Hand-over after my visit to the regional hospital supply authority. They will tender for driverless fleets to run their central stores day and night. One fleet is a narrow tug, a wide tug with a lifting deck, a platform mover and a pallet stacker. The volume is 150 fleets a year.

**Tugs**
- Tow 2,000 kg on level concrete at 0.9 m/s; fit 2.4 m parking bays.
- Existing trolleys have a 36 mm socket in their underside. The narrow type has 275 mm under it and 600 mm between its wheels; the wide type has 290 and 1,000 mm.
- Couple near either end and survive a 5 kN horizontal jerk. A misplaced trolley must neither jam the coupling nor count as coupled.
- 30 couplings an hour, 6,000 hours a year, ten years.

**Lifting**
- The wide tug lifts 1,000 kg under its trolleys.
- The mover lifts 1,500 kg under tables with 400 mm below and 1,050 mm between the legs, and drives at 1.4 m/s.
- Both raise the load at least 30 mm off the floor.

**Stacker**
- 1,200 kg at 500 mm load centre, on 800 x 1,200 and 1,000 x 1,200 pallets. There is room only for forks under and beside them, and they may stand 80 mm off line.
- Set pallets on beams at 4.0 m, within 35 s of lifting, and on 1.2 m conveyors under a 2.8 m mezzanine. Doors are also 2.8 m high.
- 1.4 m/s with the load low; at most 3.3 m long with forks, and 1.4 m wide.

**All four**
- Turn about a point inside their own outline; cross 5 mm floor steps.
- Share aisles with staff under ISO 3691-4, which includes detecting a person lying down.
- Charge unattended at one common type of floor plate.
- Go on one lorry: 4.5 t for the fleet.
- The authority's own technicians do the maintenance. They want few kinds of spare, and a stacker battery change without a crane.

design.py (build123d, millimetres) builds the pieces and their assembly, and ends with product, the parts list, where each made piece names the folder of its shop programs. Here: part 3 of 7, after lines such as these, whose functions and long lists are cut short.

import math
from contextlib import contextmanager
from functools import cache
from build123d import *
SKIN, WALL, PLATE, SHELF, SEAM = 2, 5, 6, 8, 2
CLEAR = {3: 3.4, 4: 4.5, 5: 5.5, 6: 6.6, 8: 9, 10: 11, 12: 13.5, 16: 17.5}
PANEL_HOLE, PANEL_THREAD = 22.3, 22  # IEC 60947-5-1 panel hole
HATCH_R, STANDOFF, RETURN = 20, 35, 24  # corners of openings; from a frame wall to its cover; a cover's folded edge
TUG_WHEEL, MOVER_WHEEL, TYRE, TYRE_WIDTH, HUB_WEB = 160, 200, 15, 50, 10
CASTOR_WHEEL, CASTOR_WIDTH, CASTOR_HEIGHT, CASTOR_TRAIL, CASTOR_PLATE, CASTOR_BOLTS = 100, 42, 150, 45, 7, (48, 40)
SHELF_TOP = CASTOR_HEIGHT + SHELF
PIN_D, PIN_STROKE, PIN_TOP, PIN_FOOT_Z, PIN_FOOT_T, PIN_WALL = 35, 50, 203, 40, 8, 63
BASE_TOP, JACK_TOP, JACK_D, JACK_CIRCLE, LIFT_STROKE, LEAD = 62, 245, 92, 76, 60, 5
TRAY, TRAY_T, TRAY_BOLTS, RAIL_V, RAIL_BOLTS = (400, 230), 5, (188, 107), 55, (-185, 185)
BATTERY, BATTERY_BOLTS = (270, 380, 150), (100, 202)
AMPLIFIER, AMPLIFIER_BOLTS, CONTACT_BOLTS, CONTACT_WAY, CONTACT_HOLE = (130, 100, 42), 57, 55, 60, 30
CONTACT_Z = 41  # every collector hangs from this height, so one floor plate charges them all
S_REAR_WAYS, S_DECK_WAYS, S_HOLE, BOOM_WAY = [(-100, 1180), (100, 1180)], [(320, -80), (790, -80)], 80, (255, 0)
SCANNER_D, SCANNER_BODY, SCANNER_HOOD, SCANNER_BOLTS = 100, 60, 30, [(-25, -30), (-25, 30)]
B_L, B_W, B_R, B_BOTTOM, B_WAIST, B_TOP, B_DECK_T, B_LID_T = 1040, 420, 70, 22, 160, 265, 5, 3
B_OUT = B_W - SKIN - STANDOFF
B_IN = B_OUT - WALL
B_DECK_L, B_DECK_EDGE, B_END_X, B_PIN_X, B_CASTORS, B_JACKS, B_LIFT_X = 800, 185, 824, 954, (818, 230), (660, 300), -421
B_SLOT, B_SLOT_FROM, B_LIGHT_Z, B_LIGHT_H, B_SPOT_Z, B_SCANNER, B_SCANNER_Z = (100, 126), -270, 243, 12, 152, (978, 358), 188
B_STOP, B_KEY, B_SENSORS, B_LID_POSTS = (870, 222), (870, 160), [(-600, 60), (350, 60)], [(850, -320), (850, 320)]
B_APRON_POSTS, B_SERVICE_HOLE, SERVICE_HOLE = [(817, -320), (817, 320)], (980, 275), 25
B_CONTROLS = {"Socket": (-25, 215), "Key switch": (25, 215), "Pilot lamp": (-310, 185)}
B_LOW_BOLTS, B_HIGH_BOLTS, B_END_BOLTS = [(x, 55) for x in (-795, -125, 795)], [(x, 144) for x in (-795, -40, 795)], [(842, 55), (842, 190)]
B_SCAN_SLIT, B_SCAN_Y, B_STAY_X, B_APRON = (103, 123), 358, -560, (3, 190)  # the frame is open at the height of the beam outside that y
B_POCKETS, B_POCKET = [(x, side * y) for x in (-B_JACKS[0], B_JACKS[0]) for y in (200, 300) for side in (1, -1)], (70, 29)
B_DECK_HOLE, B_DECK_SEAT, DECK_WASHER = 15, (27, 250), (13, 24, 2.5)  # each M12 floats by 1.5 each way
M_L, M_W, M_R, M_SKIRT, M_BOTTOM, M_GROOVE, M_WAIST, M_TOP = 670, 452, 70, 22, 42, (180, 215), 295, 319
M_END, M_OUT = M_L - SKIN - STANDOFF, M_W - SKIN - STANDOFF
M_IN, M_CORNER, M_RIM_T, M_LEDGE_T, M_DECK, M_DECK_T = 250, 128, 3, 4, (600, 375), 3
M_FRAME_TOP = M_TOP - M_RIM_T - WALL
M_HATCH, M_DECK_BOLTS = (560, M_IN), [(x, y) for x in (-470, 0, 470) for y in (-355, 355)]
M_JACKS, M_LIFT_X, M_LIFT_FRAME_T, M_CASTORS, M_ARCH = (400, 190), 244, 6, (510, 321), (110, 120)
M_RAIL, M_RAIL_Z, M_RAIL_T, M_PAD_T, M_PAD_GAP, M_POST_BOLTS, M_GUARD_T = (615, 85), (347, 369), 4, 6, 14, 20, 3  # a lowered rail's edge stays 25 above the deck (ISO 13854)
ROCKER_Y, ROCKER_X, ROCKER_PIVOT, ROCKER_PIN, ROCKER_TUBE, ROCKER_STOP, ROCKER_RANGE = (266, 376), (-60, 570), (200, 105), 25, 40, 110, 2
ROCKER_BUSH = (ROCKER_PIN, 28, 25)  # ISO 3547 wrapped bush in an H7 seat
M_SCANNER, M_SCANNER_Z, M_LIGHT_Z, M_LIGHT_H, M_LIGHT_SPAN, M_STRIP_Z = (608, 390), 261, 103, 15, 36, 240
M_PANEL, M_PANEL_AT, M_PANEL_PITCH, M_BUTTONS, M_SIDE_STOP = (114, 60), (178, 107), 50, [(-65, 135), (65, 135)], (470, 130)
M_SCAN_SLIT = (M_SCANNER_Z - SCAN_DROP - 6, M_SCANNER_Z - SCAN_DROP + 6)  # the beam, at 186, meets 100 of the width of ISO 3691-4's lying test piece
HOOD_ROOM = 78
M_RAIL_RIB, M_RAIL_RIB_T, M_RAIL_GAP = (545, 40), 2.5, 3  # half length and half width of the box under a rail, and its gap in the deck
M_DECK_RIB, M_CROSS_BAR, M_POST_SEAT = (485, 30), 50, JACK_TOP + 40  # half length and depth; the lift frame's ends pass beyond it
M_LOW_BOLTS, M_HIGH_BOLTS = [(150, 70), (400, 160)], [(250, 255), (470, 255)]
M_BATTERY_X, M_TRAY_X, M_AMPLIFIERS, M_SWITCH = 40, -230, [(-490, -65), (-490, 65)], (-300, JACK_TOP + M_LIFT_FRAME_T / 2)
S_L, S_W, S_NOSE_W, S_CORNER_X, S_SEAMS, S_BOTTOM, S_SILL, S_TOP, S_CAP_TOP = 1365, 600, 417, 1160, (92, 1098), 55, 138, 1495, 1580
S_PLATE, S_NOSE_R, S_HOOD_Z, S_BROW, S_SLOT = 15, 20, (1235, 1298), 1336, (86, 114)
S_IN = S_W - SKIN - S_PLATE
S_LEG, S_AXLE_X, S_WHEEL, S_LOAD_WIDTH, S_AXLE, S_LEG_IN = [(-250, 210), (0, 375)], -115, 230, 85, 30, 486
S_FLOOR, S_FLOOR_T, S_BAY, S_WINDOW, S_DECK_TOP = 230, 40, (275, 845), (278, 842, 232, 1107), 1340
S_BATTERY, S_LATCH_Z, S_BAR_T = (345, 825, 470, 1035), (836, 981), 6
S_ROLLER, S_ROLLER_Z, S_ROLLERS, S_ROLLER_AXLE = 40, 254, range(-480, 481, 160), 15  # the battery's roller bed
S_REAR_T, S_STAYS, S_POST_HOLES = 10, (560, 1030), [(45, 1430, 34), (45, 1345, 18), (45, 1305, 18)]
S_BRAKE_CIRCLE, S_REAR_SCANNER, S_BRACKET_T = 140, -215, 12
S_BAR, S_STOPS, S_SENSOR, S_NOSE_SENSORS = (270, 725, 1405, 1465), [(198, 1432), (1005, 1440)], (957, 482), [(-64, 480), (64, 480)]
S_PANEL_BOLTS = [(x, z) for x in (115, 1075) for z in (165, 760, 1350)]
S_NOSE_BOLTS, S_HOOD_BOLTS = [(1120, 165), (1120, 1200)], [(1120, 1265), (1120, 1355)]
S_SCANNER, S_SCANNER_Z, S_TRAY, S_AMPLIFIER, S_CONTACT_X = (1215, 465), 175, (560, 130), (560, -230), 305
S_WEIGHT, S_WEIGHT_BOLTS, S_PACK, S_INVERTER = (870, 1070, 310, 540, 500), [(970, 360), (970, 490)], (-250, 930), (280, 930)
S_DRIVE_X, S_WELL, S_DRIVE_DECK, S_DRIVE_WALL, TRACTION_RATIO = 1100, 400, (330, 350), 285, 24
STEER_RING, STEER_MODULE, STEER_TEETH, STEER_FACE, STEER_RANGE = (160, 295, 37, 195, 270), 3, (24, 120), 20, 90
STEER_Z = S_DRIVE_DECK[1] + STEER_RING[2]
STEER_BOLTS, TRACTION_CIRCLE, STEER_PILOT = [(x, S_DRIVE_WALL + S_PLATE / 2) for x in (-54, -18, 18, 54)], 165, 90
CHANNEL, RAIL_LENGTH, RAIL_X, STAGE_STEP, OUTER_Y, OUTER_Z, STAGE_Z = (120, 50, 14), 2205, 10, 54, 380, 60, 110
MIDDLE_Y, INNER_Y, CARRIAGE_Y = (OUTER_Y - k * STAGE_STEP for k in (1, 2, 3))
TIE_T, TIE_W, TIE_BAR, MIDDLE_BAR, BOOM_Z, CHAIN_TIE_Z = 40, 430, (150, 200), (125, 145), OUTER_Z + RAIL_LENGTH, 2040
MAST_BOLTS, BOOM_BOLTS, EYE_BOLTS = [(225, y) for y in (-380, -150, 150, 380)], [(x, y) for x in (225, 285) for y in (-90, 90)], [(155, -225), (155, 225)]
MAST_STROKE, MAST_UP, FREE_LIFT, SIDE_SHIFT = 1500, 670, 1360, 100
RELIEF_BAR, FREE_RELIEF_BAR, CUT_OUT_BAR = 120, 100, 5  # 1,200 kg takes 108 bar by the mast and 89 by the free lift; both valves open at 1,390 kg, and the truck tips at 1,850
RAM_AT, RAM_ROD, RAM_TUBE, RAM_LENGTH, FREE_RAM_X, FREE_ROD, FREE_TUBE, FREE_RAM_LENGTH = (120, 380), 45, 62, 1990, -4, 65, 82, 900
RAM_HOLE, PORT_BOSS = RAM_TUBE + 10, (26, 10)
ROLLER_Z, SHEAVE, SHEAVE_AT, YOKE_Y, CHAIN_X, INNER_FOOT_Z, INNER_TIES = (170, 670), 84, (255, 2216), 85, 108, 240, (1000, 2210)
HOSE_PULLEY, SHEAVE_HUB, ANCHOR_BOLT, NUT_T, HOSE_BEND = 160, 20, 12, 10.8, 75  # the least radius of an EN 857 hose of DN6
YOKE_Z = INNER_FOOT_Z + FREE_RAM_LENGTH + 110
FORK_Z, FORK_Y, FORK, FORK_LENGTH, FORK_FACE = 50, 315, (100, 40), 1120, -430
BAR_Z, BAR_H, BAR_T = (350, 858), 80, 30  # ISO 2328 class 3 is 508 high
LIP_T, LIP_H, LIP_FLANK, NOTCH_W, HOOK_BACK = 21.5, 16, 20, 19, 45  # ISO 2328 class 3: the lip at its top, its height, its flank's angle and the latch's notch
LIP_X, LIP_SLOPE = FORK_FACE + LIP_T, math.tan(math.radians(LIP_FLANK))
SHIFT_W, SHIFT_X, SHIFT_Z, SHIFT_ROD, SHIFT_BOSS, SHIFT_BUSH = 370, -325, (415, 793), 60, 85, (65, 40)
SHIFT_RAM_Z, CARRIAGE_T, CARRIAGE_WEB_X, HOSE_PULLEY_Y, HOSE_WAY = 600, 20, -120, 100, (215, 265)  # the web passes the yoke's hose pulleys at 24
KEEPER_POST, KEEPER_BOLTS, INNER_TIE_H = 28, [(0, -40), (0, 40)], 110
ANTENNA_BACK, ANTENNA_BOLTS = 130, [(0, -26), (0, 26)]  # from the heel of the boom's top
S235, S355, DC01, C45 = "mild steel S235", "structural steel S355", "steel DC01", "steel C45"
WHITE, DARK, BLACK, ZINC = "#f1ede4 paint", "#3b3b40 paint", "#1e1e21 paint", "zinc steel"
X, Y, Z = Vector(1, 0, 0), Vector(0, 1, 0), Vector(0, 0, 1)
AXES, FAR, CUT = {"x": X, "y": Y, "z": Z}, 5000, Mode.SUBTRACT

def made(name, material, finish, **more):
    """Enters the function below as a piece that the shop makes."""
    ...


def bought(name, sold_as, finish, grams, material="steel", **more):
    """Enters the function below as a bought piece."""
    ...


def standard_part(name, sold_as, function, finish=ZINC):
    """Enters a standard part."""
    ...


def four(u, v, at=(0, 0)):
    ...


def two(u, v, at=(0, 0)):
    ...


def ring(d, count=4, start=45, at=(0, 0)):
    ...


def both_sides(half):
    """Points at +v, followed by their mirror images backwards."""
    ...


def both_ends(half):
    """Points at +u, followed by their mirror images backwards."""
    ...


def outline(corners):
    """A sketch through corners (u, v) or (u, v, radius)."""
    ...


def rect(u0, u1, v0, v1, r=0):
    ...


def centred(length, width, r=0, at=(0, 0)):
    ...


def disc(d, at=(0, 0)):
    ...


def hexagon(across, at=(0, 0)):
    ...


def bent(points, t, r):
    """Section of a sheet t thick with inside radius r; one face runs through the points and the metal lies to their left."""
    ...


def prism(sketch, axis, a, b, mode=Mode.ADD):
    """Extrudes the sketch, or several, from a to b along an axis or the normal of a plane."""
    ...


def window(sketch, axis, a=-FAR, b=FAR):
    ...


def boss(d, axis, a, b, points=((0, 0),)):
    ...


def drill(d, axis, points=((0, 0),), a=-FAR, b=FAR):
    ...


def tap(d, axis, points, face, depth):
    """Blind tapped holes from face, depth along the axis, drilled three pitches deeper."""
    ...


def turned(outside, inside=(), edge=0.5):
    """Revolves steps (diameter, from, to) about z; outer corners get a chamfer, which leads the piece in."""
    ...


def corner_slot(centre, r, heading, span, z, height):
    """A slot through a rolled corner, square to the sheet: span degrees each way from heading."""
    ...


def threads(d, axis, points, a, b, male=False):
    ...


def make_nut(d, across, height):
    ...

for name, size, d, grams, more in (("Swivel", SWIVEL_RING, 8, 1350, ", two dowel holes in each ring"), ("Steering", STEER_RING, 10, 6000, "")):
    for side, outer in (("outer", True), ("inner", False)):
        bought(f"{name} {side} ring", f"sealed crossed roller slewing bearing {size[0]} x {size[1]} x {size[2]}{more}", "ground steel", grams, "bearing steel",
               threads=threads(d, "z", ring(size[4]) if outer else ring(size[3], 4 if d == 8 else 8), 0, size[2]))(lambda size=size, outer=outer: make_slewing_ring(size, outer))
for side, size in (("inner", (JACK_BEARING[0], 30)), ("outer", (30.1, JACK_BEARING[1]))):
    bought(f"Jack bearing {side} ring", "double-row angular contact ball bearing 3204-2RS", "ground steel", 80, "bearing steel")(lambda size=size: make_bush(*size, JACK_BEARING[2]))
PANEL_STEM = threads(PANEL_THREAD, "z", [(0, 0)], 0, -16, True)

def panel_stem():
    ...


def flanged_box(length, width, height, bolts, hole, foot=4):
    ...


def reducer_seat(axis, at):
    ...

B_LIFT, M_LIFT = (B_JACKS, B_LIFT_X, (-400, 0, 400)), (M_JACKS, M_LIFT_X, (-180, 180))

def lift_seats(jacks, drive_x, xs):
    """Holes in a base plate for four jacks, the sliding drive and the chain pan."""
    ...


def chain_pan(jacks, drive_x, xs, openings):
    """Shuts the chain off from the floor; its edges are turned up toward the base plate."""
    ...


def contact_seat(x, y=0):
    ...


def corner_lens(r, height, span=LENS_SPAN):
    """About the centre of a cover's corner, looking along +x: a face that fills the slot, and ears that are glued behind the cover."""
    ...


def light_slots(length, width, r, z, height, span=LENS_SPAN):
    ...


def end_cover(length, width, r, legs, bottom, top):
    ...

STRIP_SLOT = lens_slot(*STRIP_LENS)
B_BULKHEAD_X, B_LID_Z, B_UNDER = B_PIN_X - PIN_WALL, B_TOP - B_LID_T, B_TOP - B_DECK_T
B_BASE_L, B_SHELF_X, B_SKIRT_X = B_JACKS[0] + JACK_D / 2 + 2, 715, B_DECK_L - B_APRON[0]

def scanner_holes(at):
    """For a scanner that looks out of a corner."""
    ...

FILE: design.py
@made("Tug B end cover", DC01, WHITE)
def make_tug_b_end_cover():
    corner = (B_L - B_R, B_R - B_W)
    with BuildPart() as part:
        end_cover(B_L, B_W, B_R, B_END_X, B_BOTTOM, B_LID_Z)
        window(rect(0, FAR, B_SLOT_FROM, FAR), "z", *B_SLOT)
        light_slots(B_L, B_W, B_R, B_LIGHT_Z, B_LIGHT_H)
        corner_slot(corner, B_R, -45, 10, B_SPOT_Z, 23)
        drill(PANEL_HOLE, "x", B_CONTROLS.values())
        drill(PANEL_HOLE, "y", [B_STOP])
        drill(PANEL_HOLE, "y", [B_KEY], 0, FAR)
        drill(CLEAR[5], "y", B_END_BOLTS)
    return part.part


@made("Tug B lens", "acrylic", "#f4f8ff plastic")
def make_tug_b_lens():
    with BuildPart() as part:
        corner_lens(B_R, B_LIGHT_H)
    return part.part


def wall_slits():
    window([rect(side * (B_IN - 2), side * (B_OUT + 2), 0, B_UNDER - 8) for side in (1, -1)], "x")

@made("Tug B lid", DC01, WHITE)
def make_tug_b_lid():
    with BuildPart() as part:
        prism(outline(both_sides([(B_END_X + SEAM / 2, B_W), (B_L, B_W, B_R)])), "z", B_LID_Z, B_TOP)
        drill(PIN_D + 2, "z", [(B_PIN_X, 0)])
        drill(SERVICE_HOLE, "z", [B_SERVICE_HOLE])  # over the scanner's plugs
        drill(CLEAR[6], "z", B_LID_POSTS)
    return part.part


@made("Tug B apron", DC01, WHITE)
def make_tug_b_apron():
    """The strip between deck and lid; the deck's end slides along its leg."""
    start, half = B_DECK_L + 3, B_W - SKIN - 1
    with BuildPart() as part:
        prism(bent([(B_END_X - SEAM / 2, B_TOP), (start, B_TOP), (start, B_APRON[1])], B_LID_T, B_LID_T), "y", -half, half)
        wall_slits()
        drill(CLEAR[4], "z", B_APRON_POSTS)
    return part.part


@made("Tug B deck", S235, "#47464c paint")
def make_tug_b_deck():
    with BuildPart() as part:
        prism(bent(both_ends([(B_W, B_DECK_EDGE), (B_W, B_TOP)]), B_DECK_T, B_DECK_T), "x", -B_DECK_L, B_DECK_L)
        window([centred(*B_POCKET, B_POCKET[1] / 2, p) for p in B_POCKETS], "z")
    return part.part


@made("Tug B deck end", S235, "#47464c paint")
def make_tug_b_deck_end():
    """Its lower edge stays below the lid's top through the lift, so no slot opens for a hand; the walls pass through slits too narrow for a finger"""
    half = B_W - B_DECK_T
    with BuildPart() as part:
        prism(outline(both_ends([(half, B_APRON[1]), (half, B_UNDER, B_DECK_T)])), "x", B_SKIRT_X, B_DECK_L)
        wall_slits()
    return part.part


@made("Tug B deck bar", S355, "#47464c paint")
def make_tug_b_deck_bar():
    """Its two seats are cut after welding, and the screws find their places in them with the deck down, so no quill is pulled aside"""
    seats = two(B_JACKS[0], 0, (0, B_JACKS[1]))
    with BuildPart() as part:
        prism(centred(2 * B_DECK_L - 80, 80, 8, (0, B_JACKS[1])), "z", JACK_TOP, B_UNDER)
        drill(B_DECK_HOLE, "z", seats)
        drill(B_DECK_SEAT[0], "z", seats, B_DECK_SEAT[1], FAR)
    return part.part


# ---------------------------------------------------------------- made: mover

M_WING = ((M_END - M_CORNER, M_OUT), (M_END, M_OUT - M_CORNER))
M_SILL_TOP, M_LEDGE_Z = M_BOTTOM + M_LEDGE_T, M_GROOVE[0] - M_LEDGE_T
M_WALL_BOLTS = both_ends(M_LOW_BOLTS + M_HIGH_BOLTS)


def wheel_arch(r=M_ARCH[1]):
    drill(2 * r, "y", [(0, M_ARCH[0])])
    window(rect(-r, r, 0, M_ARCH[0]), "y")


@made("Mover base", S355, WHITE)
def make_mover_base():
    with BuildPart() as part:
        prism(outline(both_ends(both_sides([(M_JACKS[0] + 30, -M_IN), (M_JACKS[0] + 60, -210, 10), (M_END - WALL, -210)]))), "z", BASE_TOP - PLATE, BASE_TOP)
        window([centred(190, 300, 30, (M_BATTERY_X, 0)), centred(110, 260, 30, (545, 0))], "z")
        lift_seats(*M_LIFT)
        drill(6, "z", four(*BATTERY_BOLTS, (M_BATTERY_X, 0)))
        drill(5, "z", four(*TRAY_BOLTS[::-1], (M_TRAY_X, 0)))
        drill(5, "z", [p for at in M_AMPLIFIERS for p in two(AMPLIFIER_BOLTS, 0, at)])
        contact_seat(M_TRAY_X)
    return part.part


@made("Mover inner wall", S235, WHITE)
def make_mover_inner_wall():
    with BuildPart() as part:
        prism(outline(both_ends([(M_JACKS[0] + 25, BASE_TOP - PLATE), (M_JACKS[0] + 25, 112, 10), (M_END - WALL, 112), (M_END - WALL, M_FRAME_TOP)])), "y", M_IN, M_IN + PLATE)
        window([centred(240, 150, 30, (-50, 195)), *(centred(110, 90, 25, (x, 235)) for x in (-510, 510))], "y")
        window([rect(side * (M_SCANNER[0] - 3), side * FAR, *M_SCAN_SLIT) for side in (1, -1)], "y")
        drill(ROCKER_PIN + 0.2, "y", [ROCKER_PIVOT])
        drill(8, "y", [M_SWITCH])
    return part.part


@made("Mover side wall", S235, WHITE)
def make_mover_side_wall():
    with BuildPart() as part:
        prism(rect(-M_WING[0][0], M_WING[0][0], M_SILL_TOP, M_FRAME_TOP), "y", M_OUT - WALL, M_OUT)
        wheel_arch(M_ARCH[1] - 5)
        for side in (1, -1):
            window(rect(side * (M_ARCH[1] + 25), side * FAR, *M_SCAN_SLIT), "y")  # a scanner looks along the side
            window(rect(side * (M_CASTORS[0] - 55), side * FAR, -FAR, CASTOR_WHEEL + 5, 10), "y")  # room for a castor to swing
        window([centred(120, 60, 20, (x, 105)) for x in (-330, 330)] + [centred(100, 50, 20, (x, 260)) for x in (-360, 360)], "y")
        drill(30, "y", both_ends([M_SIDE_STOP]))
        drill(ROCKER_PIN + 0.2, "y", [ROCKER_PIVOT])
        drill(5, "y", M_WALL_BOLTS)
    return part.part


@made("Mover end wall", S235, WHITE)
def make_mover_end_wall():
    with BuildPart() as part:
        prism(rect(-M_WING[1][1], M_WING[1][1], M_SILL_TOP, M_FRAME_TOP), "x", M_END - WALL, M_END)
        window([centred(450, 75, 20, (0, 120)), centred(300, 50, 20, (0, 255))], "x")
        window(rect(-100, FAR, *M_SCAN_SLIT), "x")  # the scanner looks along the end
    return part.part


WING_HALF = M_CORNER / math.sqrt(2)


@made("Mover wing", S235, WHITE)
def make_mover_wing():
    with BuildPart() as part:
        prism(rect(-WING_HALF, WING_HALF, M_SCAN_SLIT[1], M_FRAME_TOP), "y", 0, WALL)
        drill(26, "y", [(60, 290), (0, M_SCANNER_Z - SCANNER_BODY / 2)])  # cable ways
    return part.part


RIB_Z = round(SHELF_TOP + ROCKER_STOP * math.tan(math.radians(ROCKER_RANGE)), 1)


@made("Mover rib", S235, WHITE)
def make_mover_rib():
    """The rocker's web meets the underside of a rib at each end of its swing"""
    with BuildPart() as part:
        prism(rect(M_IN + PLATE, M_OUT - WALL, RIB_Z, M_FRAME_TOP), "x", -PLATE / 2, PLATE / 2)
        window(rect(M_SCANNER[1] + 10, FAR, *M_SCAN_SLIT), "x")
        drill(60, "x", [(ROCKER_Y[0] + 65, 255)])
    return part.part


@made("Mover chain pan", DC01, BLACK)
def make_mover_chain_pan():
    with BuildPart() as part:
        chain_pan(*M_LIFT, [rect(M_TRAY_X - 80, 130, -150, 150, 30)])
    return part.part


@made("Mover castor shelf", S235, WHITE)
def make_mover_castor_shelf():
    with BuildPart() as part:
        prism(rect(-M_CASTORS[0] - 70, 150 - M_CASTORS[0], M_IN + PLATE, M_OUT - WALL), "z", CASTOR_HEIGHT, SHELF_TOP)
        drill(8, "z", four(*CASTOR_BOLTS, (-M_CASTORS[0], M_CASTORS[1])))
    return part.part


def mover_band(inner, z0, z1, inset=SKIN):
    """A flat horseshoe from wheel arch to wheel arch; inner is its inside, from the arch to the middle of the end."""
    start = M_ARCH[1] + 3
    prism(outline([*both_sides([(start, inset - M_W), (M_L - inset, inset - M_W, M_R - inset)]), *both_sides([(start, inner[0][1]), *inner])]), "z", z0, z1)


def castor_room():
    drill(CASTOR_WHEEL + 2 * CASTOR_TRAIL + 18, "z", both_sides([M_CASTORS]))


@made("Mover ledge", S235, WHITE)
def make_mover_ledge():
    with BuildPart() as part:
        mover_band(M_WING, M_LEDGE_Z, M_GROOVE[0])
        window(Pos(*M_SCANNER) * Rot(0, 0, 45) * rect(-HOOD_ROOM / 2, 2 * HOOD_ROOM, -HOOD_ROOM / 2, HOOD_ROOM / 2, HOOD_ROOM / 2), "z")  # the scanner's hood slides in here
    return part.part


@made("Mover brow", S235, WHITE)
def make_mover_brow():  # backs the high cover
    with BuildPart() as part:
        prism(outline(both_sides([(M_END, -M_WING[1][1]), (M_L - SKIN - 1, -M_WING[1][1], 10)])), "z", M_GROOVE[1] + 1, M_GROOVE[1] + 1 + M_LEDGE_T)
    return part.part


@made("Mover sill", S235, WHITE)
def make_mover_sill():
    with BuildPart() as part:
        mover_band([(M_END - WALL, M_OUT - WALL, 30)], M_BOTTOM, M_SILL_TOP)
        castor_room()
    return part.part


@made("Mover skirt", "rubber EPDM", "#26232b plastic")
def make_mover_skirt():
    with BuildPart() as part:
        mover_band([(M_END, M_OUT, 33)], M_SKIRT, M_BOTTOM, 0)
        castor_room()
    return part.part


@made("Mover top frame", S235, WHITE)
def make_mover_top_frame():
    with BuildPart() as part:
        prism(outline(both_ends(both_sides([(x, -y) for x, y in M_WING]))), "z", M_FRAME_TOP, M_FRAME_TOP + WALL)
        window([centred(2 * M_HATCH[0], 2 * M_HATCH[1], HATCH_R), *(centred(330, 100, 30, p) for p in four(235, 325))], "z")
        drill(5, "z", M_DECK_BOLTS)
    return part.part


@made("Mover scanner shelf", S235, WHITE)
def make_mover_scanner_shelf():
    face = 10 + WALL * math.sqrt(2)
    with BuildPart() as part:
        prism(outline([(M_END - 10, M_WING[1][1] + face), (M_END + 5, M_OUT - 55, 10), (M_END - 55, M_OUT + 5, 10), (M_WING[0][0] + face, M_OUT - 10)]), "z", M_SCANNER_Z, M_SCANNER_Z + WALL)
        scanner_holes(M_SCANNER)
    return part.part


def rocker_cheek(start, y):
    (x, z), end = ROCKER_PIVOT, ROCKER_X[1]
    prism(outline([(start, 48, 10), (x + 50, 48, 20), (M_CASTORS[0] - 100, 108, 20), (end, 115, 6), (end, SHELF_TOP), (start, SHELF_TOP)]), "y", y, y + PLATE)
    drill(ROCKER_TUBE + 0.4, "y", [ROCKER_PIVOT])


ROCKER_MID = sum(ROCKER_Y) / 2


@made("Rocker outer cheek", S355, BLACK)
def make_rocker_outer_cheek():
    with BuildPart() as part:
        rocker_cheek(ROCKER_X[0], -PLATE / 2)
        reducer_seat("y", (0, MOVER_WHEEL / 2))
    return part.part


@made("Rocker inner cheek", S355, BLACK)
def make_rocker_inner_cheek():
    with BuildPart() as part:
        rocker_cheek(ROCKER_PIVOT[0] - 90, -PLATE / 2)
    return part.part


@made("Rocker web", S355, BLACK)
def make_rocker_web():
    with BuildPart() as part:
        prism(rect(*ROCKER_X, ROCKER_Y[0] - ROCKER_MID, ROCKER_Y[1] - ROCKER_MID), "z", CASTOR_HEIGHT, SHELF_TOP)
        drill(8, "z", four(*CASTOR_BOLTS, (M_CASTORS[0], 0)))
    return part.part


TUBE_Y = (M_IN + PLATE + 0.5, M_OUT - WALL - 0.5)


@made("Rocker tube", S355, BLACK)
def make_rocker_tube():  # its two H7 seats are bored after welding
    length, (_, seat, depth) = TUBE_Y[1] - TUBE_Y[0], ROCKER_BUSH
    with BuildPart() as part:
        turned([(ROCKER_TUBE, 0, length)], [(seat, 0, depth), (ROCKER_PIN + 1, depth, length - depth), (seat, length - depth, length)])
    return part.part


@made("Rocker pin", "alloy steel 42CrMo4", "bright steel")
def make_rocker_pin():
    with BuildPart() as part:
        turned([(ROCKER_PIN - 0.06, M_IN + 0.2, M_OUT), (32, M_OUT, M_OUT + 6)])
        tap(10, "z", [(0, 0)], M_IN + 0.2, 18)
    return part.part


@made("Mover low cover", DC01, WHITE)
def make_mover_low_cover():
    with BuildPart() as part:
        end_cover(M_L, M_W, M_R, 60, M_BOTTOM, M_GROOVE[0])
        window(rect(0, M_ARCH[1], 0, FAR), "y")
        light_slots(M_L, M_W, M_R, M_LIGHT_Z, M_LIGHT_H, M_LIGHT_SPAN)
        window([centred(*M_PANEL, 8, p) for p in two(M_PANEL_AT[0], 0, (0, M_PANEL_AT[1]))], "x")
        drill(PANEL_HOLE, "x", M_BUTTONS)
        drill(PANEL_HOLE, "y", [M_SIDE_STOP], -FAR, 0)
        drill(CLEAR[5], "y", M_LOW_BOLTS)
    return part.part


@made("Mover switch plate", DC01, WHITE)
def make_mover_switch_plate():
    with BuildPart() as part:
        prism(centred(M_PANEL[0] + 24, M_PANEL[1] + 24, 6), "z", -SKIN, 0)
        drill(PANEL_HOLE, "z", two(M_PANEL_PITCH / 2, 0))
    return part.part


@made("Mover high cover", DC01, WHITE)
def make_mover_high_cover():
    with BuildPart() as part:
        end_cover(M_L, M_W, M_R, SEAM / 2, M_GROOVE[1], M_WAIST - 1)
        wheel_arch()
        window(rect(M_L - M_R - 12, FAR, M_W - M_R - 22, FAR), "z", 0, M_SCANNER_Z - 2)
        window(centred(*STRIP_SLOT, 0, (0, M_STRIP_Z)), "x")
        drill(CLEAR[5], "y", M_HIGH_BOLTS)
    return part.part


@made("Mover lens", "acrylic", "#f4f8ff plastic")
def make_mover_lens():
    with BuildPart() as part:
        corner_lens(M_R, M_LIGHT_H, M_LIGHT_SPAN)
    return part.part


def crown(plan, z0, z1, lean, edge, inset=0):
    """The solid under a formed cover: plan is (x0, x1, half width, corner radius) at z0, the sides lean in, the top edge is rounded; inset gives its inside."""
    x0, x1, w, r = plan
    level = lambda z, d: Pos(0, 0, z) * rect(x0 + d, x1 - d, d - w, w - d, r - d)
    at = lambda z: (z - z0) * math.tan(math.radians(lean)) + inset / math.cos(math.radians(lean))
    with BuildPart() as part:
        add(Solid.extrude_taper(level(z0 - 12, at(z0 - 12)), Z * (z1 - inset - z0 + 12), lean))
        fillet(part.faces().sort_by(Axis.Z)[-1].edges(), edge - inset)
    return part.part


M_RIM = ((-M_L, M_L, M_W, M_R), M_WAIST, M_TOP, 45, 10)


@made("Mover rim", "ABS", "#45434a plastic")
def make_mover_rim():
    with BuildPart() as part:
        add(crown(*M_RIM))
        add(crown(*M_RIM, M_RIM_T), mode=CUT)
        prism(centred(2 * M_L - 1, 2 * M_W - 1, M_R - 0.5), "z", M_WAIST, FAR, Mode.INTERSECT)  # its rim is trimmed blunt
        window(centred(2 * M_HATCH[0], 2 * M_HATCH[1], HATCH_R), "z")
        drill(9, "z", M_DECK_BOLTS)
    return part.part


def around_rail_box(gap, at=(0, 0)):
    return centred(2 * (M_RAIL_RIB[0] + gap), 2 * (M_RAIL_RIB[1] + gap), gap, at)


@made("Mover deck", S235, "#57535c paint")
def make_mover_deck():
    with BuildPart() as part:
        prism(centred(2 * M_DECK[0], 2 * M_DECK[1], 20), "z", M_TOP, M_TOP + M_DECK_T)
        window([around_rail_box(M_RAIL_GAP, p) for p in two(0, M_JACKS[1])], "z")
        drill(CLEAR[5], "z", M_DECK_BOLTS)
    return part.part


@made("Mover deck rib", S235, "#57535c paint")
def make_mover_deck_rib():
    """Lets the strip between the rails bear a foot"""
    half, depth = M_DECK_RIB
    with BuildPart() as part:
        prism(outline(both_ends([(half - 100, M_TOP - depth), (half, M_TOP - 12), (half, M_TOP)])), "y", -WALL / 2, WALL / 2)
    return part.part


@made("Mover lift frame", S235, BLACK)
def make_mover_lift_frame():
    with BuildPart() as part:
        prism(centred(2 * M_RAIL_RIB[0], 2 * M_IN - 16, 25), "z", JACK_TOP, JACK_TOP + M_LIFT_FRAME_T)
        window(centred(2 * (M_RAIL_RIB[0] - M_CROSS_BAR), 2 * M_JACKS[1] - 70, 30), "z")
        drill(CLEAR[12], "z", four(*M_JACKS))
    return part.part


POST_Z = (JACK_TOP + M_LIFT_FRAME_T, M_RAIL_Z[1] - M_RAIL_T)
RAIL_SCREWS = [p for x in (-M_JACKS[0], M_JACKS[0]) for p in two(0, M_POST_BOLTS, (x, 0))]


@made("Rail post", C45, "blackened steel")
def make_rail_post():
    with BuildPart() as part:
        turned([(60, *POST_Z)], edge=1)
        drill(CLEAR[12], "z")
        drill(20, "z", a=M_POST_SEAT)
        tap(8, "z", two(0, M_POST_BOLTS), POST_Z[1], -14)
    return part.part


@made("Rail", S355, "#2e2e38 paint")
def make_rail():
    (length, width), (low, top), relief = M_RAIL, M_RAIL_Z, 2 * M_RAIL_T + 4
    with BuildPart() as part:
        prism(bent(both_ends([(width, low), (width, top)]), M_RAIL_T, 1.6 * M_RAIL_T), "x", relief - length, length - relief)
        prism(bent(both_ends([(length, low), (length, top)]), M_RAIL_T, 1.6 * M_RAIL_T), "y", relief - width, width - relief)
        drill(CLEAR[8], "z", RAIL_SCREWS)
    return part.part


@made("Rail rib", S355, "#2e2e38 paint")
def make_rail_rib():
    """Two of them make a shut box under a rail. It reaches down through the deck, by 9 even at full lift, so no gap opens for a hand;
    and it keeps the rail under 100 MPa with its whole load between the posts"""
    length, width = M_RAIL_RIB
    with BuildPart() as part:
        prism(bent([(-length, -width), (length, -width), (length, width - M_RAIL_RIB_T)], M_RAIL_RIB_T, M_RAIL_RIB_T), "z", POST_Z[0] + 2, POST_Z[1])
    return part.part


PAD_LENGTH = (2 * M_RAIL[0] - 20 - 2 * M_PAD_GAP) / 3


@made("Rail pad", "rubber NBR", "#38353c plastic")
def make_rail_pad():
    with BuildPart() as part:
        prism(centred(PAD_LENGTH, 2 * M_RAIL[1] - 16, 6), "z", M_RAIL_Z[1], M_RAIL_Z[1] + M_PAD_T)
        drill(17, "z", two(0, M_POST_BOLTS, (M_JACKS[0] - PAD_LENGTH - M_PAD_GAP, 0)))
    return part.part


@made("Rail guard", "rubber EPDM", "#17171a plastic")
def make_rail_guard():
    """Covers the gap round a rail's box, and wipes it."""
    with BuildPart() as part:
        prism(around_rail_box(20), "z", M_TOP + M_DECK_T, M_TOP + M_DECK_T + M_GUARD_T)
        window(around_rail_box(0.5), "z")
    return part.part


# ---------------------------------------------------------------- bought: stacker

TRACTION_MOTOR = "AC traction motor 48 V 1.5 kW 4.5 N m 3200 rpm, with spring brake and safety encoder"
TRACTION_GEAR = f"bevel-helical wheel gearbox {TRACTION_RATIO}:1, vertical input, oil filled"
GEAR_TOP, AXLE_Z, DRIVE_WIDTH, DRIVE_BOLTS = STEER_Z + STEER_FACE, S_WHEEL / 2, 75, ring(70)
RING_FOOT, LAY_SHAFT, LAY_RATIO = S_DRIVE_DECK[1] + 2, (0, 82), 6


@bought("Traction motor case", TRACTION_MOTOR, "black paint", 13000, "aluminium")
def make_traction_motor_case():
    with BuildPart() as part:
        prism(centred(150, 150, 14), "z", 0, 12)
        boss(STEER_PILOT - 0.04, "z", -5, 0)
        turned([(140, 12, 250), (125, 250, 295), (60, 295, 325)], edge=2)
        window([Rot(0, 0, 30 * k) * rect(62, 80, -5, 5) for k in range(12)], "z", 30, 235)  # cooling ribs
        prism(rect(-95, -60, -35, 35, 4), "z", 170, 240)  # terminal box
        drill(CLEAR[10], "z", ring(TRACTION_CIRCLE), 0, 12)
        drill(24.1, "z", a=-5, b=20)
        drill(80.6, "z", a=20, b=220)
    return part.part


@bought("Traction motor rotor", TRACTION_MOTOR, "bright steel", 6000)
def make_traction_motor_rotor():
    with BuildPart() as part:
        turned([(24, -60, 20.2), (80, 20.2, 219.8)])
        prism(rect(0, 15, -4, 4), "z", -56, -24)  # key
    return part.part


@bought("Traction gearbox housing", TRACTION_GEAR, "black paint", 18000, "cast iron")
def make_traction_gearbox_housing():
    with BuildPart() as part:
        turned([(150, 250, RING_FOOT - 15), (222, RING_FOOT - 15, RING_FOOT), (STEER_RING[0] - 0.05, RING_FOOT, RING_FOOT + 10), (STEER_PILOT - 0.04, RING_FOOT + 10, STEER_Z + 10)], edge=2)
        prism(outline(both_ends([(52, 45, 40), (52, 315, 20)])), "y", 45, 135)
        boss(90, "y", 135, 145, [(0, AXLE_Z)])  # bearing cover
        boss(122, "z", 280, 315, [LAY_SHAFT])
        drill(24.1, "z", [LAY_SHAFT], AXLE_Z, 300)
        drill(114, "z", [LAY_SHAFT], 289.9, 300.1)
        drill(CLEAR[10], "z", ring(STEER_RING[3]), RING_FOOT - 15, RING_FOOT)
        drill(40.1, "z", a=270, b=FAR)
        drill(50.2, "z", a=289.9, b=300.1)
        drill(60.1, "y", [(0, AXLE_Z)], 0, 70)
        drill(80.2, "y", [(0, AXLE_Z)], 70, 100)
    return part.part


@bought("Traction gearbox input", TRACTION_GEAR, "bright steel", 1000)
def make_traction_gearbox_input():
    with BuildPart() as part:
        turned([(40, 271, 290), (50, 290, 300), (40, 300, STEER_Z - 2)])
        drill(24, "z", a=GEAR_TOP - 61, b=FAR)
        window(rect(0, 15.3, -4, 4), "z", GEAR_TOP - 61, FAR)
    return part.part


@bought("Traction gearbox lay shaft", TRACTION_GEAR, "bright steel", 1300)
def make_traction_gearbox_lay_shaft():
    with BuildPart() as part:
        turned([(24, AXLE_Z + 41, 290), (113.6, 290, 300)])
    return part.part


@bought("Traction gearbox output", TRACTION_GEAR, "bright steel", 4000, threads=threads(10, "y", ring(70, at=(0, AXLE_Z)), 0, 18))
def make_traction_gearbox_output():
    with BuildPart() as part:
        for d, a, b in ((39.97, -8, 0), (100, 0, 22), (60, 22, 70.2), (80, 70.2, 99.8)):
            boss(d, "y", a, b, [(0, AXLE_Z)])
        drill(10, "y", ring(70, at=(0, AXLE_Z)), 0, 18)
    return part.part


@bought("Traction wheel", "polyurethane drive wheel 230 x 75, four bolts, pilot 40", "#b5651d plastic", 9000, "polyurethane on cast iron")
def make_traction_wheel():
    half = DRIVE_WIDTH / 2
    with BuildPart() as part:
        turned([(S_WHEEL, -half, half)], [(160, -half, -14), (40, -14, 0), (160, 0, half)], 4)
        drill(CLEAR[10], "z", DRIVE_BOLTS)
    return part.part


LOAD_WHEEL = "polyurethane load wheel 230 x 85 on two ball bearings, bore 30, 2000 kg, with a spring-applied multi-disc brake 200 N m in two stages of 100, each with its coil, 24 V 30 W"
LOAD_HUB, BRAKE_BOLTS = (S_IN - S_LEG_IN) / 2, ring(S_BRAKE_CIRCLE)


@bought("Load wheel", LOAD_WHEEL, "#3a2420 plastic", 11000, "polyurethane on cast iron")
def make_load_wheel():
    half, hub = S_LOAD_WIDTH / 2, LOAD_HUB - 0.5
    with BuildPart() as part:
        turned([(50, -hub, -half), (S_WHEEL, -half, half), (50, half, hub)], [(S_AXLE, -hub, hub)], 2)
        for side in (1, -1):
            window(Face(disc(170).outer_wire(), [disc(90).outer_wire()]), "z", side * 12, side * FAR)
    return part.part


@bought("Load wheel brake", LOAD_WHEEL, "blackened steel", 3500, threads=threads(8, "z", BRAKE_BOLTS, -LOAD_HUB, 18 - LOAD_HUB))
def make_load_wheel_brake():
    """Its magnet and springs lie in the wheel's inner dish, and are screwed to the leg plate."""
    with BuildPart() as part:
        turned([(166, -LOAD_HUB, -12.2)], [(92, -LOAD_HUB, -12.2)], 1)
        drill(8, "z", BRAKE_BOLTS, -FAR, 18 - LOAD_HUB)
    return part.part


BED_HALF, BED_HEXAGON = (S_BATTERY[1] - S_BATTERY[0]) / 2, 13
BED_ROLLER = f"steel battery roller {S_ROLLER} x {2 * BED_HALF:.0f} on ball bearings, axle {S_ROLLER_AXLE} with hexagon ends, 200 kg"


@bought("Bed roller", BED_ROLLER, ZINC, 1400)
def make_bed_roller():
    with BuildPart() as part:
        turned([(S_ROLLER, -BED_HALF, BED_HALF)], [(S_ROLLER_AXLE + 0.1, -BED_HALF, BED_HALF)], 1)
    return part.part


@bought("Bed roller axle", BED_ROLLER, "bright steel", 700)
def make_bed_roller_axle():
    collar, end = BED_HALF + 1.7, BED_HALF + 2 + SHELF
    with BuildPart() as part:
        turned([(22, -collar, -BED_HALF - 0.2), (S_ROLLER_AXLE, -BED_HALF - 0.2, BED_HALF + 0.2), (22, BED_HALF + 0.2, collar)], edge=0.3)
        for side in (1, -1):
            prism(hexagon(BED_HEXAGON), "z", side * collar, side * end)
    return part.part


def make_ram_barrel(rod, tube, length, stroke):
    """Stands on z = 0; drawn with the room of its piston."""
    with BuildPart() as part:
        turned([(tube, 0, length)], [(0, 0, 40), (rod + 6, 40, 80 + stroke), (rod + 0.1, 80 + stroke, length)], 1)
        drill(16, "z", a=0, b=26)
        boss(PORT_BOSS[0], "x", rod / 2 + 3.5, tube / 2 + PORT_BOSS[1], [(0, 100)])
        drill(17, "x", [(0, 100)], 0, FAR)  # G3/8 port, with its hose-burst valve
    return part.part


MAST_RAM = f"single-acting hydraulic cylinder, plunger {RAM_ROD} x {MAST_STROKE}, 180 bar, with hose-burst valve"
FREE_RAM = f"single-acting hydraulic cylinder, plunger {FREE_ROD} x {FREE_LIFT // 2}, 180 bar, with chain yoke and hose-burst valve"
SHIFT_RAM = f"double-acting hydraulic cylinder 40/20 x {2 * SIDE_SHIFT}, front flange, 180 bar, with a built-in position sensor 24 V, CANopen"
RAM_FOOT, STAGE_TOP = S_FLOOR + TIE_T, STAGE_Z + RAIL_LENGTH
RAM_TOP = STAGE_TOP - TIE_T - RAM_FOOT
bought("Mast ram barrel", MAST_RAM, BLACK, 21000, threads=threads(16, "z", [(0, 0)], 0, 26))(lambda: make_ram_barrel(RAM_ROD, RAM_TUBE, RAM_LENGTH, MAST_STROKE))
bought("Free lift barrel", FREE_RAM, BLACK, 14000, threads=threads(16, "z", [(0, 0)], 0, 26))(lambda: make_ram_barrel(FREE_ROD, FREE_TUBE, FREE_RAM_LENGTH, FREE_LIFT / 2))


@bought("Mast ram rod", MAST_RAM, "chrome", 21000, threads=threads(16, "z", [(0, 0)], RAM_TOP, RAM_TOP - 26))
def make_mast_ram_rod():
    with BuildPart() as part:
        turned([(RAM_ROD + 5.8, 40, 80), (RAM_ROD, 80, RAM_TOP)], edge=1)
        drill(16, "z", a=RAM_TOP - 26, b=FAR)
    return part.part


YOKE_END, YOKE_PIN, YOKE_TOP = YOKE_Y + 15 + SHEAVE_HUB, [(0, YOKE_Z - INNER_FOOT_Z)], YOKE_Z - INNER_FOOT_Z + 30


@bought("Free lift rod", FREE_RAM, "chrome", 15000,
        threads=[t for side in (1, -1) for t in threads(10, "y", YOKE_PIN, side * (YOKE_END - 0.2), side * (YOKE_END - 20))] + threads(8, "z", KEEPER_BOLTS, YOKE_TOP, YOKE_TOP - 12))
def make_free_lift_rod():
    yoke = YOKE_PIN[0][1]
    with BuildPart() as part:
        turned([(FREE_ROD + 5.8, 40, 80), (FREE_ROD, 80, yoke - 30)], edge=1)
        prism(centred(70, 2 * YOKE_Y - 32, 10), "z", yoke - 30, YOKE_TOP)
        drill(8, "z", KEEPER_BOLTS, YOKE_TOP - 12, FAR)
        boss(40, "y", SHEAVE_HUB - YOKE_Y - 15, YOKE_Y + 15 - SHEAVE_HUB, YOKE_PIN)
        boss(30, "y", 0.2 - YOKE_END, YOKE_END - 0.2, YOKE_PIN)
        for side in (1, -1):
            drill(10, "y", YOKE_PIN, side * (YOKE_END - 20), side * FAR)
    return part.part


def make_sheave(d, rim):
    """Its bearing lies at z = 0; the washer and screw that hold it sink into the other side."""
    with BuildPart() as part:
        turned([(40, 0, 1), (d + rim, 1, 2.5), (d, 2.5, 27.5), (d + rim, 27.5, 29), (d - 10, 29, 30)], [(30, 0, SHEAVE_HUB), (50, SHEAVE_HUB, 30)], 0)
    return part.part


bought("Sheave", f"leaf chain sheave {SHEAVE} x 30 on a sealed roller bearing, bore 30", "grey steel", 900)(lambda: make_sheave(SHEAVE, 12))
bought("Hose pulley", f"twin hose pulley {HOSE_PULLEY} x 30 on a sealed ball bearing, bore 30", "black plastic", 800, "PA6")(lambda: make_sheave(HOSE_PULLEY, 24))
ANCHOR_SHANK, ANCHOR_EYE, ANCHOR_UP = 90, 20, 22


@bought("Anchor bolt", f"leaf chain anchor bolt M{ANCHOR_BOLT} x {ANCHOR_SHANK} with clevis pin, 60 kN", "blackened steel", 190, threads=threads(ANCHOR_BOLT, "z", [(0, 0)], 0, -ANCHOR_SHANK, True))
def make_anchor_bolt():
    with BuildPart() as part:
        boss(ANCHOR_BOLT, "z", -ANCHOR_SHANK, 0)
        prism(outline(both_ends([(9, 0), (9, ANCHOR_EYE + 9, 8)])), "x", -12, 12)
        window(rect(-7.2, 7.2, 8, FAR), "y")
        boss(6, "x", -13, 13, [(0, ANCHOR_EYE)])
    return part.part


standard_part("Anchor nut", f"ISO4032 M{ANCHOR_BOLT}", lambda: make_nut(ANCHOR_BOLT, 18, NUT_T))

@bought("Mast roller", "adjustable combined roller bearing 91.5 x 36 with weld-on stub; an eccentric sets its side thrust roller over 4 mm", "grey steel", 1700)
def make_mast_roller():
    with BuildPart() as part:
        turned([(60, 0, 7), (CHANNEL[0] - 2 * CHANNEL[2] - 0.3, 7, 36), (40, 36, STAGE_STEP - CHANNEL[2] - 0.2)], edge=1)
    return part.part


SHIFT_BOLTS, SHIFT_FACE = two(0, 36, (SHIFT_X, SHIFT_RAM_Z)), CARRIAGE_Y - CARRIAGE_T
SHIFT_END = SHIFT_W - CARRIAGE_T


@bought("Shift barrel", SHIFT_RAM, BLACK, 3200, threads=threads(10, "y", SHIFT_BOLTS, SHIFT_FACE, SHIFT_FACE - 18))
def make_shift_barrel():
    at, gland = [(SHIFT_X, SHIFT_RAM_Z)], SHIFT_FACE - 30
    with BuildPart() as part:
        prism(centred(56, 96, 12, at[0]), "y", SHIFT_FACE - 18, SHIFT_FACE)
        boss(50, "y", gland - 2 * SIDE_SHIFT - 45, SHIFT_FACE, at)
        drill(40, "y", at, gland - 2 * SIDE_SHIFT - 30, gland)
        drill(20.1, "y", at, gland, FAR)
        drill(10, "y", SHIFT_BOLTS)
    return part.part


@bought("Shift rod", SHIFT_RAM, "chrome", 900, threads=threads(10, "y", [(SHIFT_X, SHIFT_RAM_Z)], SHIFT_END, SHIFT_END - 20))
def make_shift_rod():
    at, piston = [(SHIFT_X, SHIFT_RAM_Z)], SHIFT_FACE - 30 - SIDE_SHIFT
    with BuildPart() as part:
        boss(39.9, "y", piston - 30, piston, at)
        boss(20, "y", piston, SHIFT_END, at)
        drill(10, "y", at, SHIFT_END - 20, FAR)
    return part.part


@bought("Eye bolt", "lifting eye bolt M16, grade 8", "#d21f1f paint", 400, threads=threads(16, "z", [(0, 0)], 0, -27, True))
def make_eye_bolt():
    with BuildPart() as part:
        turned([(16, -27, 0), (36, 0, 12)])
        with Locations((0, 0, 38)):
            Torus(26, 7, rotation=(0, 90, 0))
    return part.part


PACK_BOLTS, INVERTER_BOLTS, VALVE_BLOCK, GAUGE_PORTS = four(90, 110), four(110, 140), 150, two(25, 0, (0, 100))


@bought("Power pack", f"hydraulic power pack 48 V 4.5 kW, 14 l/min, 14 l tank, filter, sealed relief valves at {RELIEF_BAR} bar and at {FREE_RELIEF_BAR} on the free lift's port, "
        "lift, lowering, load-holding and shift valves, two gauge ports", "#2c2c30 paint", 42000, threads=threads(14, "x", GAUGE_PORTS, -VALVE_BLOCK / 2, 15 - VALVE_BLOCK / 2))
def make_power_pack():
    """Its foot lies on z = 0, and y is up."""
    with BuildPart() as part:
        prism(centred(210, 250, 8), "z", 0, 6)
        prism(centred(VALVE_BLOCK, 110, 4), "z", 6, 190)  # valve block
        boss(150, "y", 55, 330, [(0, 110)])  # motor
        prism(centred(290, 200, 40, (-55, 130)), "y", -400, -130)  # tank
        boss(120, "y", -130, -55, [(0, 110)])  # pump
        boss(36, "z", 190, 240, [(-45, 0), (0, 0), (45, 0)])  # valve coils
        drill(CLEAR[10], "z", PACK_BOLTS, 0, 6)
        drill(14, "x", GAUGE_PORTS, -FAR, 15 - VALVE_BLOCK / 2)  # on the cylinders' side of the load-holding valves: mast and free lift
    return part.part


@bought("Pressure sensor", "safety pressure transmitter 0 to 160 bar, 24 V, two channels, stud M14 x 1.5 with its seal", "stainless steel", 110, "stainless steel 304",
        threads=threads(14, "z", [(0, 0)], 0, -12, True))
def make_pressure_sensor():
    with BuildPart() as part:
        turned([(14, -12, 0), (21, 0, 50), (12, 50, 62)])
        prism(hexagon(22), "z", 0, 10)
    return part.part


@bought("Inverter", "dual AC motor controller 48 V, 2 x 150 A, ramped safe stop, safe torque off, safe encoder output, brake and valve outputs", "#2d2d33 paint", 5000, "aluminium")
def make_inverter():
    with BuildPart() as part:
        prism(centred(245, 305, 8), "z", 0, 10)
        prism(centred(195, 290, 10), "z", 10, 80)
        boss(18, "z", 80, 92, [(u, v) for u in (-60, -20, 20, 60) for v in (-100, 100)])
        drill(CLEAR[8], "z", INVERTER_BOLTS)
    return part.part


@bought("Truck battery", "lithium iron phosphate truck battery 48 V 400 Ah in a steel tray, with management, protection, thermistors and a main switch on a remote on/off input", WHITE, 450000)
def make_truck_battery():
    x0, x1, half, top = S_BATTERY
    with BuildPart() as part:
        prism(rect(x0, x1, -half, half, 10), "z", S_ROLLER_Z + S_ROLLER / 2, top - 25)
        window(rect(x0 + 6, x1 - 6, 6 - half, half - 6, 4), "z", top - 40, FAR)
        prism([rect(x0 + 10, x1 - 10, side * half, side * (half - 6)) for side in (1, -1)], "z", top - 25, top)
        drill(28, "y", [(x0 + 110, top - 35), (x1 - 110, top - 35)])  # lifting eyes
        prism(rect(x0 + 30, x0 + 130, 60 - half, 130 - half, 5), "z", top - 40, top + 25)  # 320 A plug with pilot contacts
    return part.part


SWITCHGEAR = {  # sold as, finish, width, height, grams, studs
    "Main contactor": ("DC contactor 48 V 300 A, breaks 1500 A, with precharge and mirror contact, 24 V coil", "#55555a plastic", 80, 95, 1300, 4),
    "Main fuse": ("fuse 300 A 80 V DC in a covered holder, with a tap fused at 10 A", "#d9d9d4 plastic", 50, 45, 350, 4),
    "Minus stud": ("covered busbar 400 A, one pole", "#2f55a8 plastic", 50, 45, 350, 5),
    "Branch fuses": ("two fuses 80 V DC, 40 A and 80 A, in a covered holder", "#d9d9d4 plastic", 50, 45, 300, 4)}
SWITCHGEAR_BOLTS = 62


def studs(width, count):
    return [*four(32, width / 4), (0, 0)][:count]


def make_switchgear(width, height, count):
    with BuildPart() as part:
        flanged_box(2 * SWITCHGEAR_BOLTS + 16, width, height, SWITCHGEAR_BOLTS, 6)
        boss(18, "z", height, height + 8, studs(width, count))
    return part.part


for name, (sold_as, finish, width, height, grams, count) in SWITCHGEAR.items():
    bought(name, sold_as, finish, grams, "PA6")(lambda size=(width, height, count): make_switchgear(*size))

CARRIAGE_BOX_Z, CARRIAGE_BOX_BOLTS, CARRIAGE_LUG_Z = 460, 70, 380


@bought("Carriage box", "sealed CANopen input block 24 V, 8 inputs, with supply, bus and Ethernet passed on", "black plastic", 350, "PA6")
def make_carriage_box():
    with BuildPart() as part:
        flanged_box(2 * CARRIAGE_BOX_BOLTS + 16, 50, 30, CARRIAGE_BOX_BOLTS, 6)
    return part.part


FORK_TOP, FORK_LEAD_Z, LATCH_AT, LATCH_PIN = BAR_Z[1] + 28, BAR_Z[0] - 75, (FORK_FACE + LIP_T / 2, 0), NOTCH_W - 1


@bought("Fork", f"forged fork {FORK[0]} x {FORK[1]} x {FORK_LENGTH}, long back, ISO 2328 class 3 hooks, 1000 kg at 500, with a photoelectric tip sensor 24 V and its lead inside",
        "#262a48 paint", 57000, "alloy steel 42CrMo4", threads=threads(22, "z", [LATCH_AT], FORK_TOP, FORK_TOP - 22))
def make_fork():
    """It hangs by its upper hook, whose flank takes the load's pull; its back bears on the lower bar, and the lower hook stays 1 clear."""
    (width, t), back, (low, top), run = FORK, FORK_FACE, BAR_Z, LIP_H * LIP_SLOPE
    front, tip, hook, throat = back - t, back - t - FORK_LENGTH, back + HOOK_BACK, low - 1
    with BuildPart() as part:
        prism(outline([(back, FORK_Z, 45), (back, low - 28), (hook, low - 28, 6), (hook, throat + LIP_H), (LIP_X + run, throat + LIP_H), (LIP_X, throat), (back, throat),
                       (back, top), (LIP_X + 0.1, top), (LIP_X + 0.1 + run, top - LIP_H), (hook, top - LIP_H), (hook, FORK_TOP, 8), (front, FORK_TOP, 10),
                       (front, FORK_Z + t, 20), (tip, FORK_Z + t, 4), (tip, FORK_Z + t - 14, 4), (tip + 600, FORK_Z)]), "y", -width / 2, width / 2)
        drill(22, "z", [LATCH_AT], FORK_TOP - 22, FAR)
        drill(LATCH_PIN + 0.2, "z", [LATCH_AT], top, FAR)
        window(centred(24, 7, 2, (0, FORK_Z + t - 7)), "x", tip, tip + 3)  # the tip sensor's window
    return part.part


@bought("Fork latch", f"latch for an ISO 2328 class 3 fork: sprung pin {LATCH_PIN} with a lifting knob, body M22 x 1", ZINC, 170, threads=threads(22, "z", [(0, 0)], 0, -18, True))
def make_fork_latch():
    """Its pin stands in a notch of the upper bar, and only keeps the fork from sliding along it; drawn as one piece"""
    with BuildPart() as part:
        turned([(LATCH_PIN, BAR_Z[1] - FORK_TOP - LIP_H + 3, -18), (22, -18, 0), (12, 0, 12), (26, 12, 20)], edge=1)
        prism(hexagon(26), "z", 0, 7)
    return part.part


DISPLAY_BOLTS, LAMP = two(150, 0), (130, 70, 34)


@bought("Touch display", "touch display 7 inch with keypad, 24 V 8 W, Ethernet", "#15151a plastic", 1500, "PC", threads=threads(5, "z", DISPLAY_BOLTS, 0, 8))
def make_touch_display():
    with BuildPart() as part:
        prism(centred(460, 190, 10), "z", 0, 12)
        window([centred(160, 100, 3, (95, 0)), centred(150, 140, 6, (-130, 0))], "z", 10, 12)
        drill(5, "z", DISPLAY_BOLTS, 0, 8)
    return part.part


@bought("Amber lamp", "amber LED flashing lamp 24 V 3 W, 22 mm hole mount", "#ff8a1e plastic", 200, "PC", threads=PANEL_STEM)
def make_amber_lamp():
    with BuildPart() as part:
        prism(centred(*LAMP[:2], 25), "z", 0, LAMP[2])
        fillet(part.faces().sort_by(Axis.Z)[-1].edges(), 10)
        panel_stem()
    return part.part


@bought("Antenna", "radio antenna 2.4 and 5 GHz, dome on a sealed flange, with its lead", "#f1ede4 plastic", 90, "ASA")
def make_antenna():
    with BuildPart() as part:
        boss(36, "z", 0, 45)
        fillet(part.faces().sort_by(Axis.Z)[-1].edges(), 12)
        prism(centred(40, 70, 19), "z", 0, 4)
        drill(CLEAR[4], "z", ANTENNA_BOLTS)
    return part.part


MAST_ENCODER, FREE_ENCODER, ENCODER_BOLTS, ENCODER_TOP = (190, 0), (64, -125), 38, 70


@bought("Height encoder", "safety draw-wire encoder 3.2 m, absolute, 24 V, two channels", "aluminium", 500, "aluminium")
def make_height_encoder():
    with BuildPart() as part:
        flanged_box(2 * ENCODER_BOLTS + 14, 50, ENCODER_TOP, ENCODER_BOLTS, 6)
    return part.part


# ---------------------------------------------------------------- made: stacker chassis and cabinet

S_OUT, S_FRAME_L, S_BULKHEAD_TOP, S_FLOOR_UNDER = S_W - SKIN, 1140, S_DECK_TOP - S_PLATE, S_FLOOR - S_FLOOR_T
S_REAR_X, S_FRONT_X, S_FLOOR_BACK, S_FLOOR_WAYS = S_BAY[0] - S_REAR_T, S_BAY[1] + S_PLATE, TIE_BAR[0], both_sides([(S_CONTACT_X, CONTACT_WAY)])
LATCH_BOLTS, LATCH_PLAY = [(S_BATTERY[2] + 60, z) for z in (S_LATCH_Z[0] + 25, S_LATCH_Z[1] - 25)], 1
NOSE_PLAN = both_sides([(S_SEAMS[1] + SEAM, -S_W), (S_CORNER_X, -S_W), (S_L, -S_NOSE_W)])
CHAMFER_WAY = Vector(S_L - S_CORNER_X, S_W - S_NOSE_W).normalized()  # along the right corner face, forward
CHAMFER_FACE = math.dist(NOSE_PLAN[1], NOSE_PLAN[2])


def corner_plane(side):
    """The outside of a corner face: u runs forward from the side, and the normal points out on the right, in on the left."""
    way = Vector(CHAMFER_WAY.X, -side * CHAMFER_WAY.Y)
    return Plane((S_CORNER_X, side * S_W, 0), x_dir=way, z_dir=way.cross(Z))


@made("Stacker floor", S355, WHITE)
def make_stacker_floor():
    with BuildPart() as part:
        prism(outline(both_sides([(S_FLOOR_BACK, S_PLATE - S_LEG_IN), (S_REAR_X, S_PLATE - S_LEG_IN), (S_REAR_X, -S_IN), (1080, -S_IN), (1150, -350), (1340, -330, 20)])), "z", S_FLOOR_UNDER, S_FLOOR)
        drill(S_WELL, "z", [(S_DRIVE_X, 0)])
        drill(CLEAR[16], "z", MAST_BOLTS + both_sides(S_WEIGHT_BOLTS))
        drill(CONTACT_HOLE, "z", S_FLOOR_WAYS)  # cable ways
    return part.part


@made("Stacker side", S355, WHITE)
def make_stacker_side():
    with BuildPart() as part:
        prism(outline([(S_LEG[0][0], S_BOTTOM, 20), (S_FRAME_L, S_BOTTOM), (S_FRAME_L, S_DECK_TOP + 35), (150, S_DECK_TOP + 35, 10), (150, S_TOP - 12), (0, S_TOP - 12, 40), (*S_LEG[1], 60), (*S_LEG[0], 30)]), "y", S_IN, S_OUT)
        window([rect(*S_WINDOW, 8), rect(100, FAR, *S_SLOT, 4)], "y")
        window([disc(d, (x, z)) for x, z, d in S_POST_HOLES], "y")
        drill(S_AXLE + 0.2, "y", [(S_AXLE_X, AXLE_Z)])
        drill(40, "y", [S_SENSOR])
        drill(6, "y", S_PANEL_BOLTS + S_NOSE_BOLTS + S_HOOD_BOLTS)
    return part.part


@made("Stacker leg plate", S355, WHITE)
def make_stacker_leg_plate():
    with BuildPart() as part:
        prism(outline([(S_LEG[0][0], S_BOTTOM, 20), (S_REAR_X, S_BOTTOM), (S_REAR_X, S_LEG[1][1]), (*S_LEG[1], 30), (*S_LEG[0], 30)]), "y", S_LEG_IN - S_PLATE, S_LEG_IN)
        drill(S_AXLE + 0.2, "y", [(S_AXLE_X, AXLE_Z)])
        drill(CLEAR[8], "y", ring(S_BRAKE_CIRCLE, at=(S_AXLE_X, AXLE_Z)))
        drill(20, "y", [(S_AXLE_X + S_BRAKE_CIRCLE / 2, AXLE_Z)])  # the brake's lead
    return part.part


@made("Sill stay", S235, WHITE)
def make_sill_stay():
    """Holds the side plate's lowest strip from behind the scanner's beam"""
    back, under = S_SCANNER[1] - 5, S_SLOT[0] - 2
    with BuildPart() as part:
        prism(outline([(back - 50, S_FLOOR_UNDER), (back - 50, S_BOTTOM, 20), (S_IN, S_BOTTOM), (S_IN, under), (back, under, 8), (back, S_FLOOR_UNDER)]), "x", -S_PLATE / 2, S_PLATE / 2)
    return part.part


@made("Rear scanner arm", S235, BLACK)
def make_rear_scanner_arm():
    """Reaches out under the mast, so that its scanner sees all that lies in the forks' way"""
    with BuildPart() as part:
        prism(outline(both_sides([(S_REAR_SCANNER - 10, 50, 15), (S_FLOOR_BACK + 60, 70, 5)])), "z", S_FLOOR_UNDER - S_BRACKET_T, S_FLOOR_UNDER)
        drill(CLEAR[5], "z", [(S_REAR_SCANNER - x, y) for x, y in SCANNER_BOLTS])
        drill(44, "z", [(FREE_RAM_X, 0)])  # the free lift ram's screw comes down here
    return part.part


@made("Collector bracket", S235, WHITE)
def make_collector_bracket():
    half = CONTACT_BOLTS + 25
    with BuildPart() as part:
        prism(bent([(-half, S_FLOOR_UNDER), (-half, CONTACT_Z), (half, CONTACT_Z), (half, S_FLOOR_UNDER)], WALL, WALL), "y", -35, 35)
        drill(5, "z", two(CONTACT_BOLTS, 0))
    return part.part


@made("Stacker leg cover", S235, WHITE)
def make_stacker_leg_cover():
    with BuildPart() as part:
        prism(bent([(6, S_TOP - 50), (6, S_LEG[1][1] - 4), (S_LEG[0][0] + 6, S_LEG[0][1] - 4), (S_LEG[0][0] + 6, S_BOTTOM + 20)], WALL, 8), "y", S_LEG_IN, S_IN)
    return part.part


@made("Stacker rear bulkhead", S355, WHITE)
def make_stacker_rear_bulkhead():
    with BuildPart() as part:
        prism(rect(-S_IN, S_IN, S_FLOOR, S_BULKHEAD_TOP), "x", S_REAR_X, S_BAY[0])
        drill(S_HOLE, "x", S_REAR_WAYS)  # hose and cable ways
        drill(10, "x", both_ends(LATCH_BOLTS))
    return part.part


@made("Stacker front bulkhead", S355, WHITE)
def make_stacker_front_bulkhead():
    with BuildPart() as part:
        prism(rect(-S_IN, S_IN, S_FLOOR, S_BULKHEAD_TOP), "x", S_BAY[1], S_FRONT_X)
        window(centred(500, 110, 30, (0, 1200)), "x")  # hose and cable way
        drill(10, "x", four(*PACK_BOLTS[0], S_PACK))
        drill(8, "x", four(*INVERTER_BOLTS[0], S_INVERTER))
    return part.part
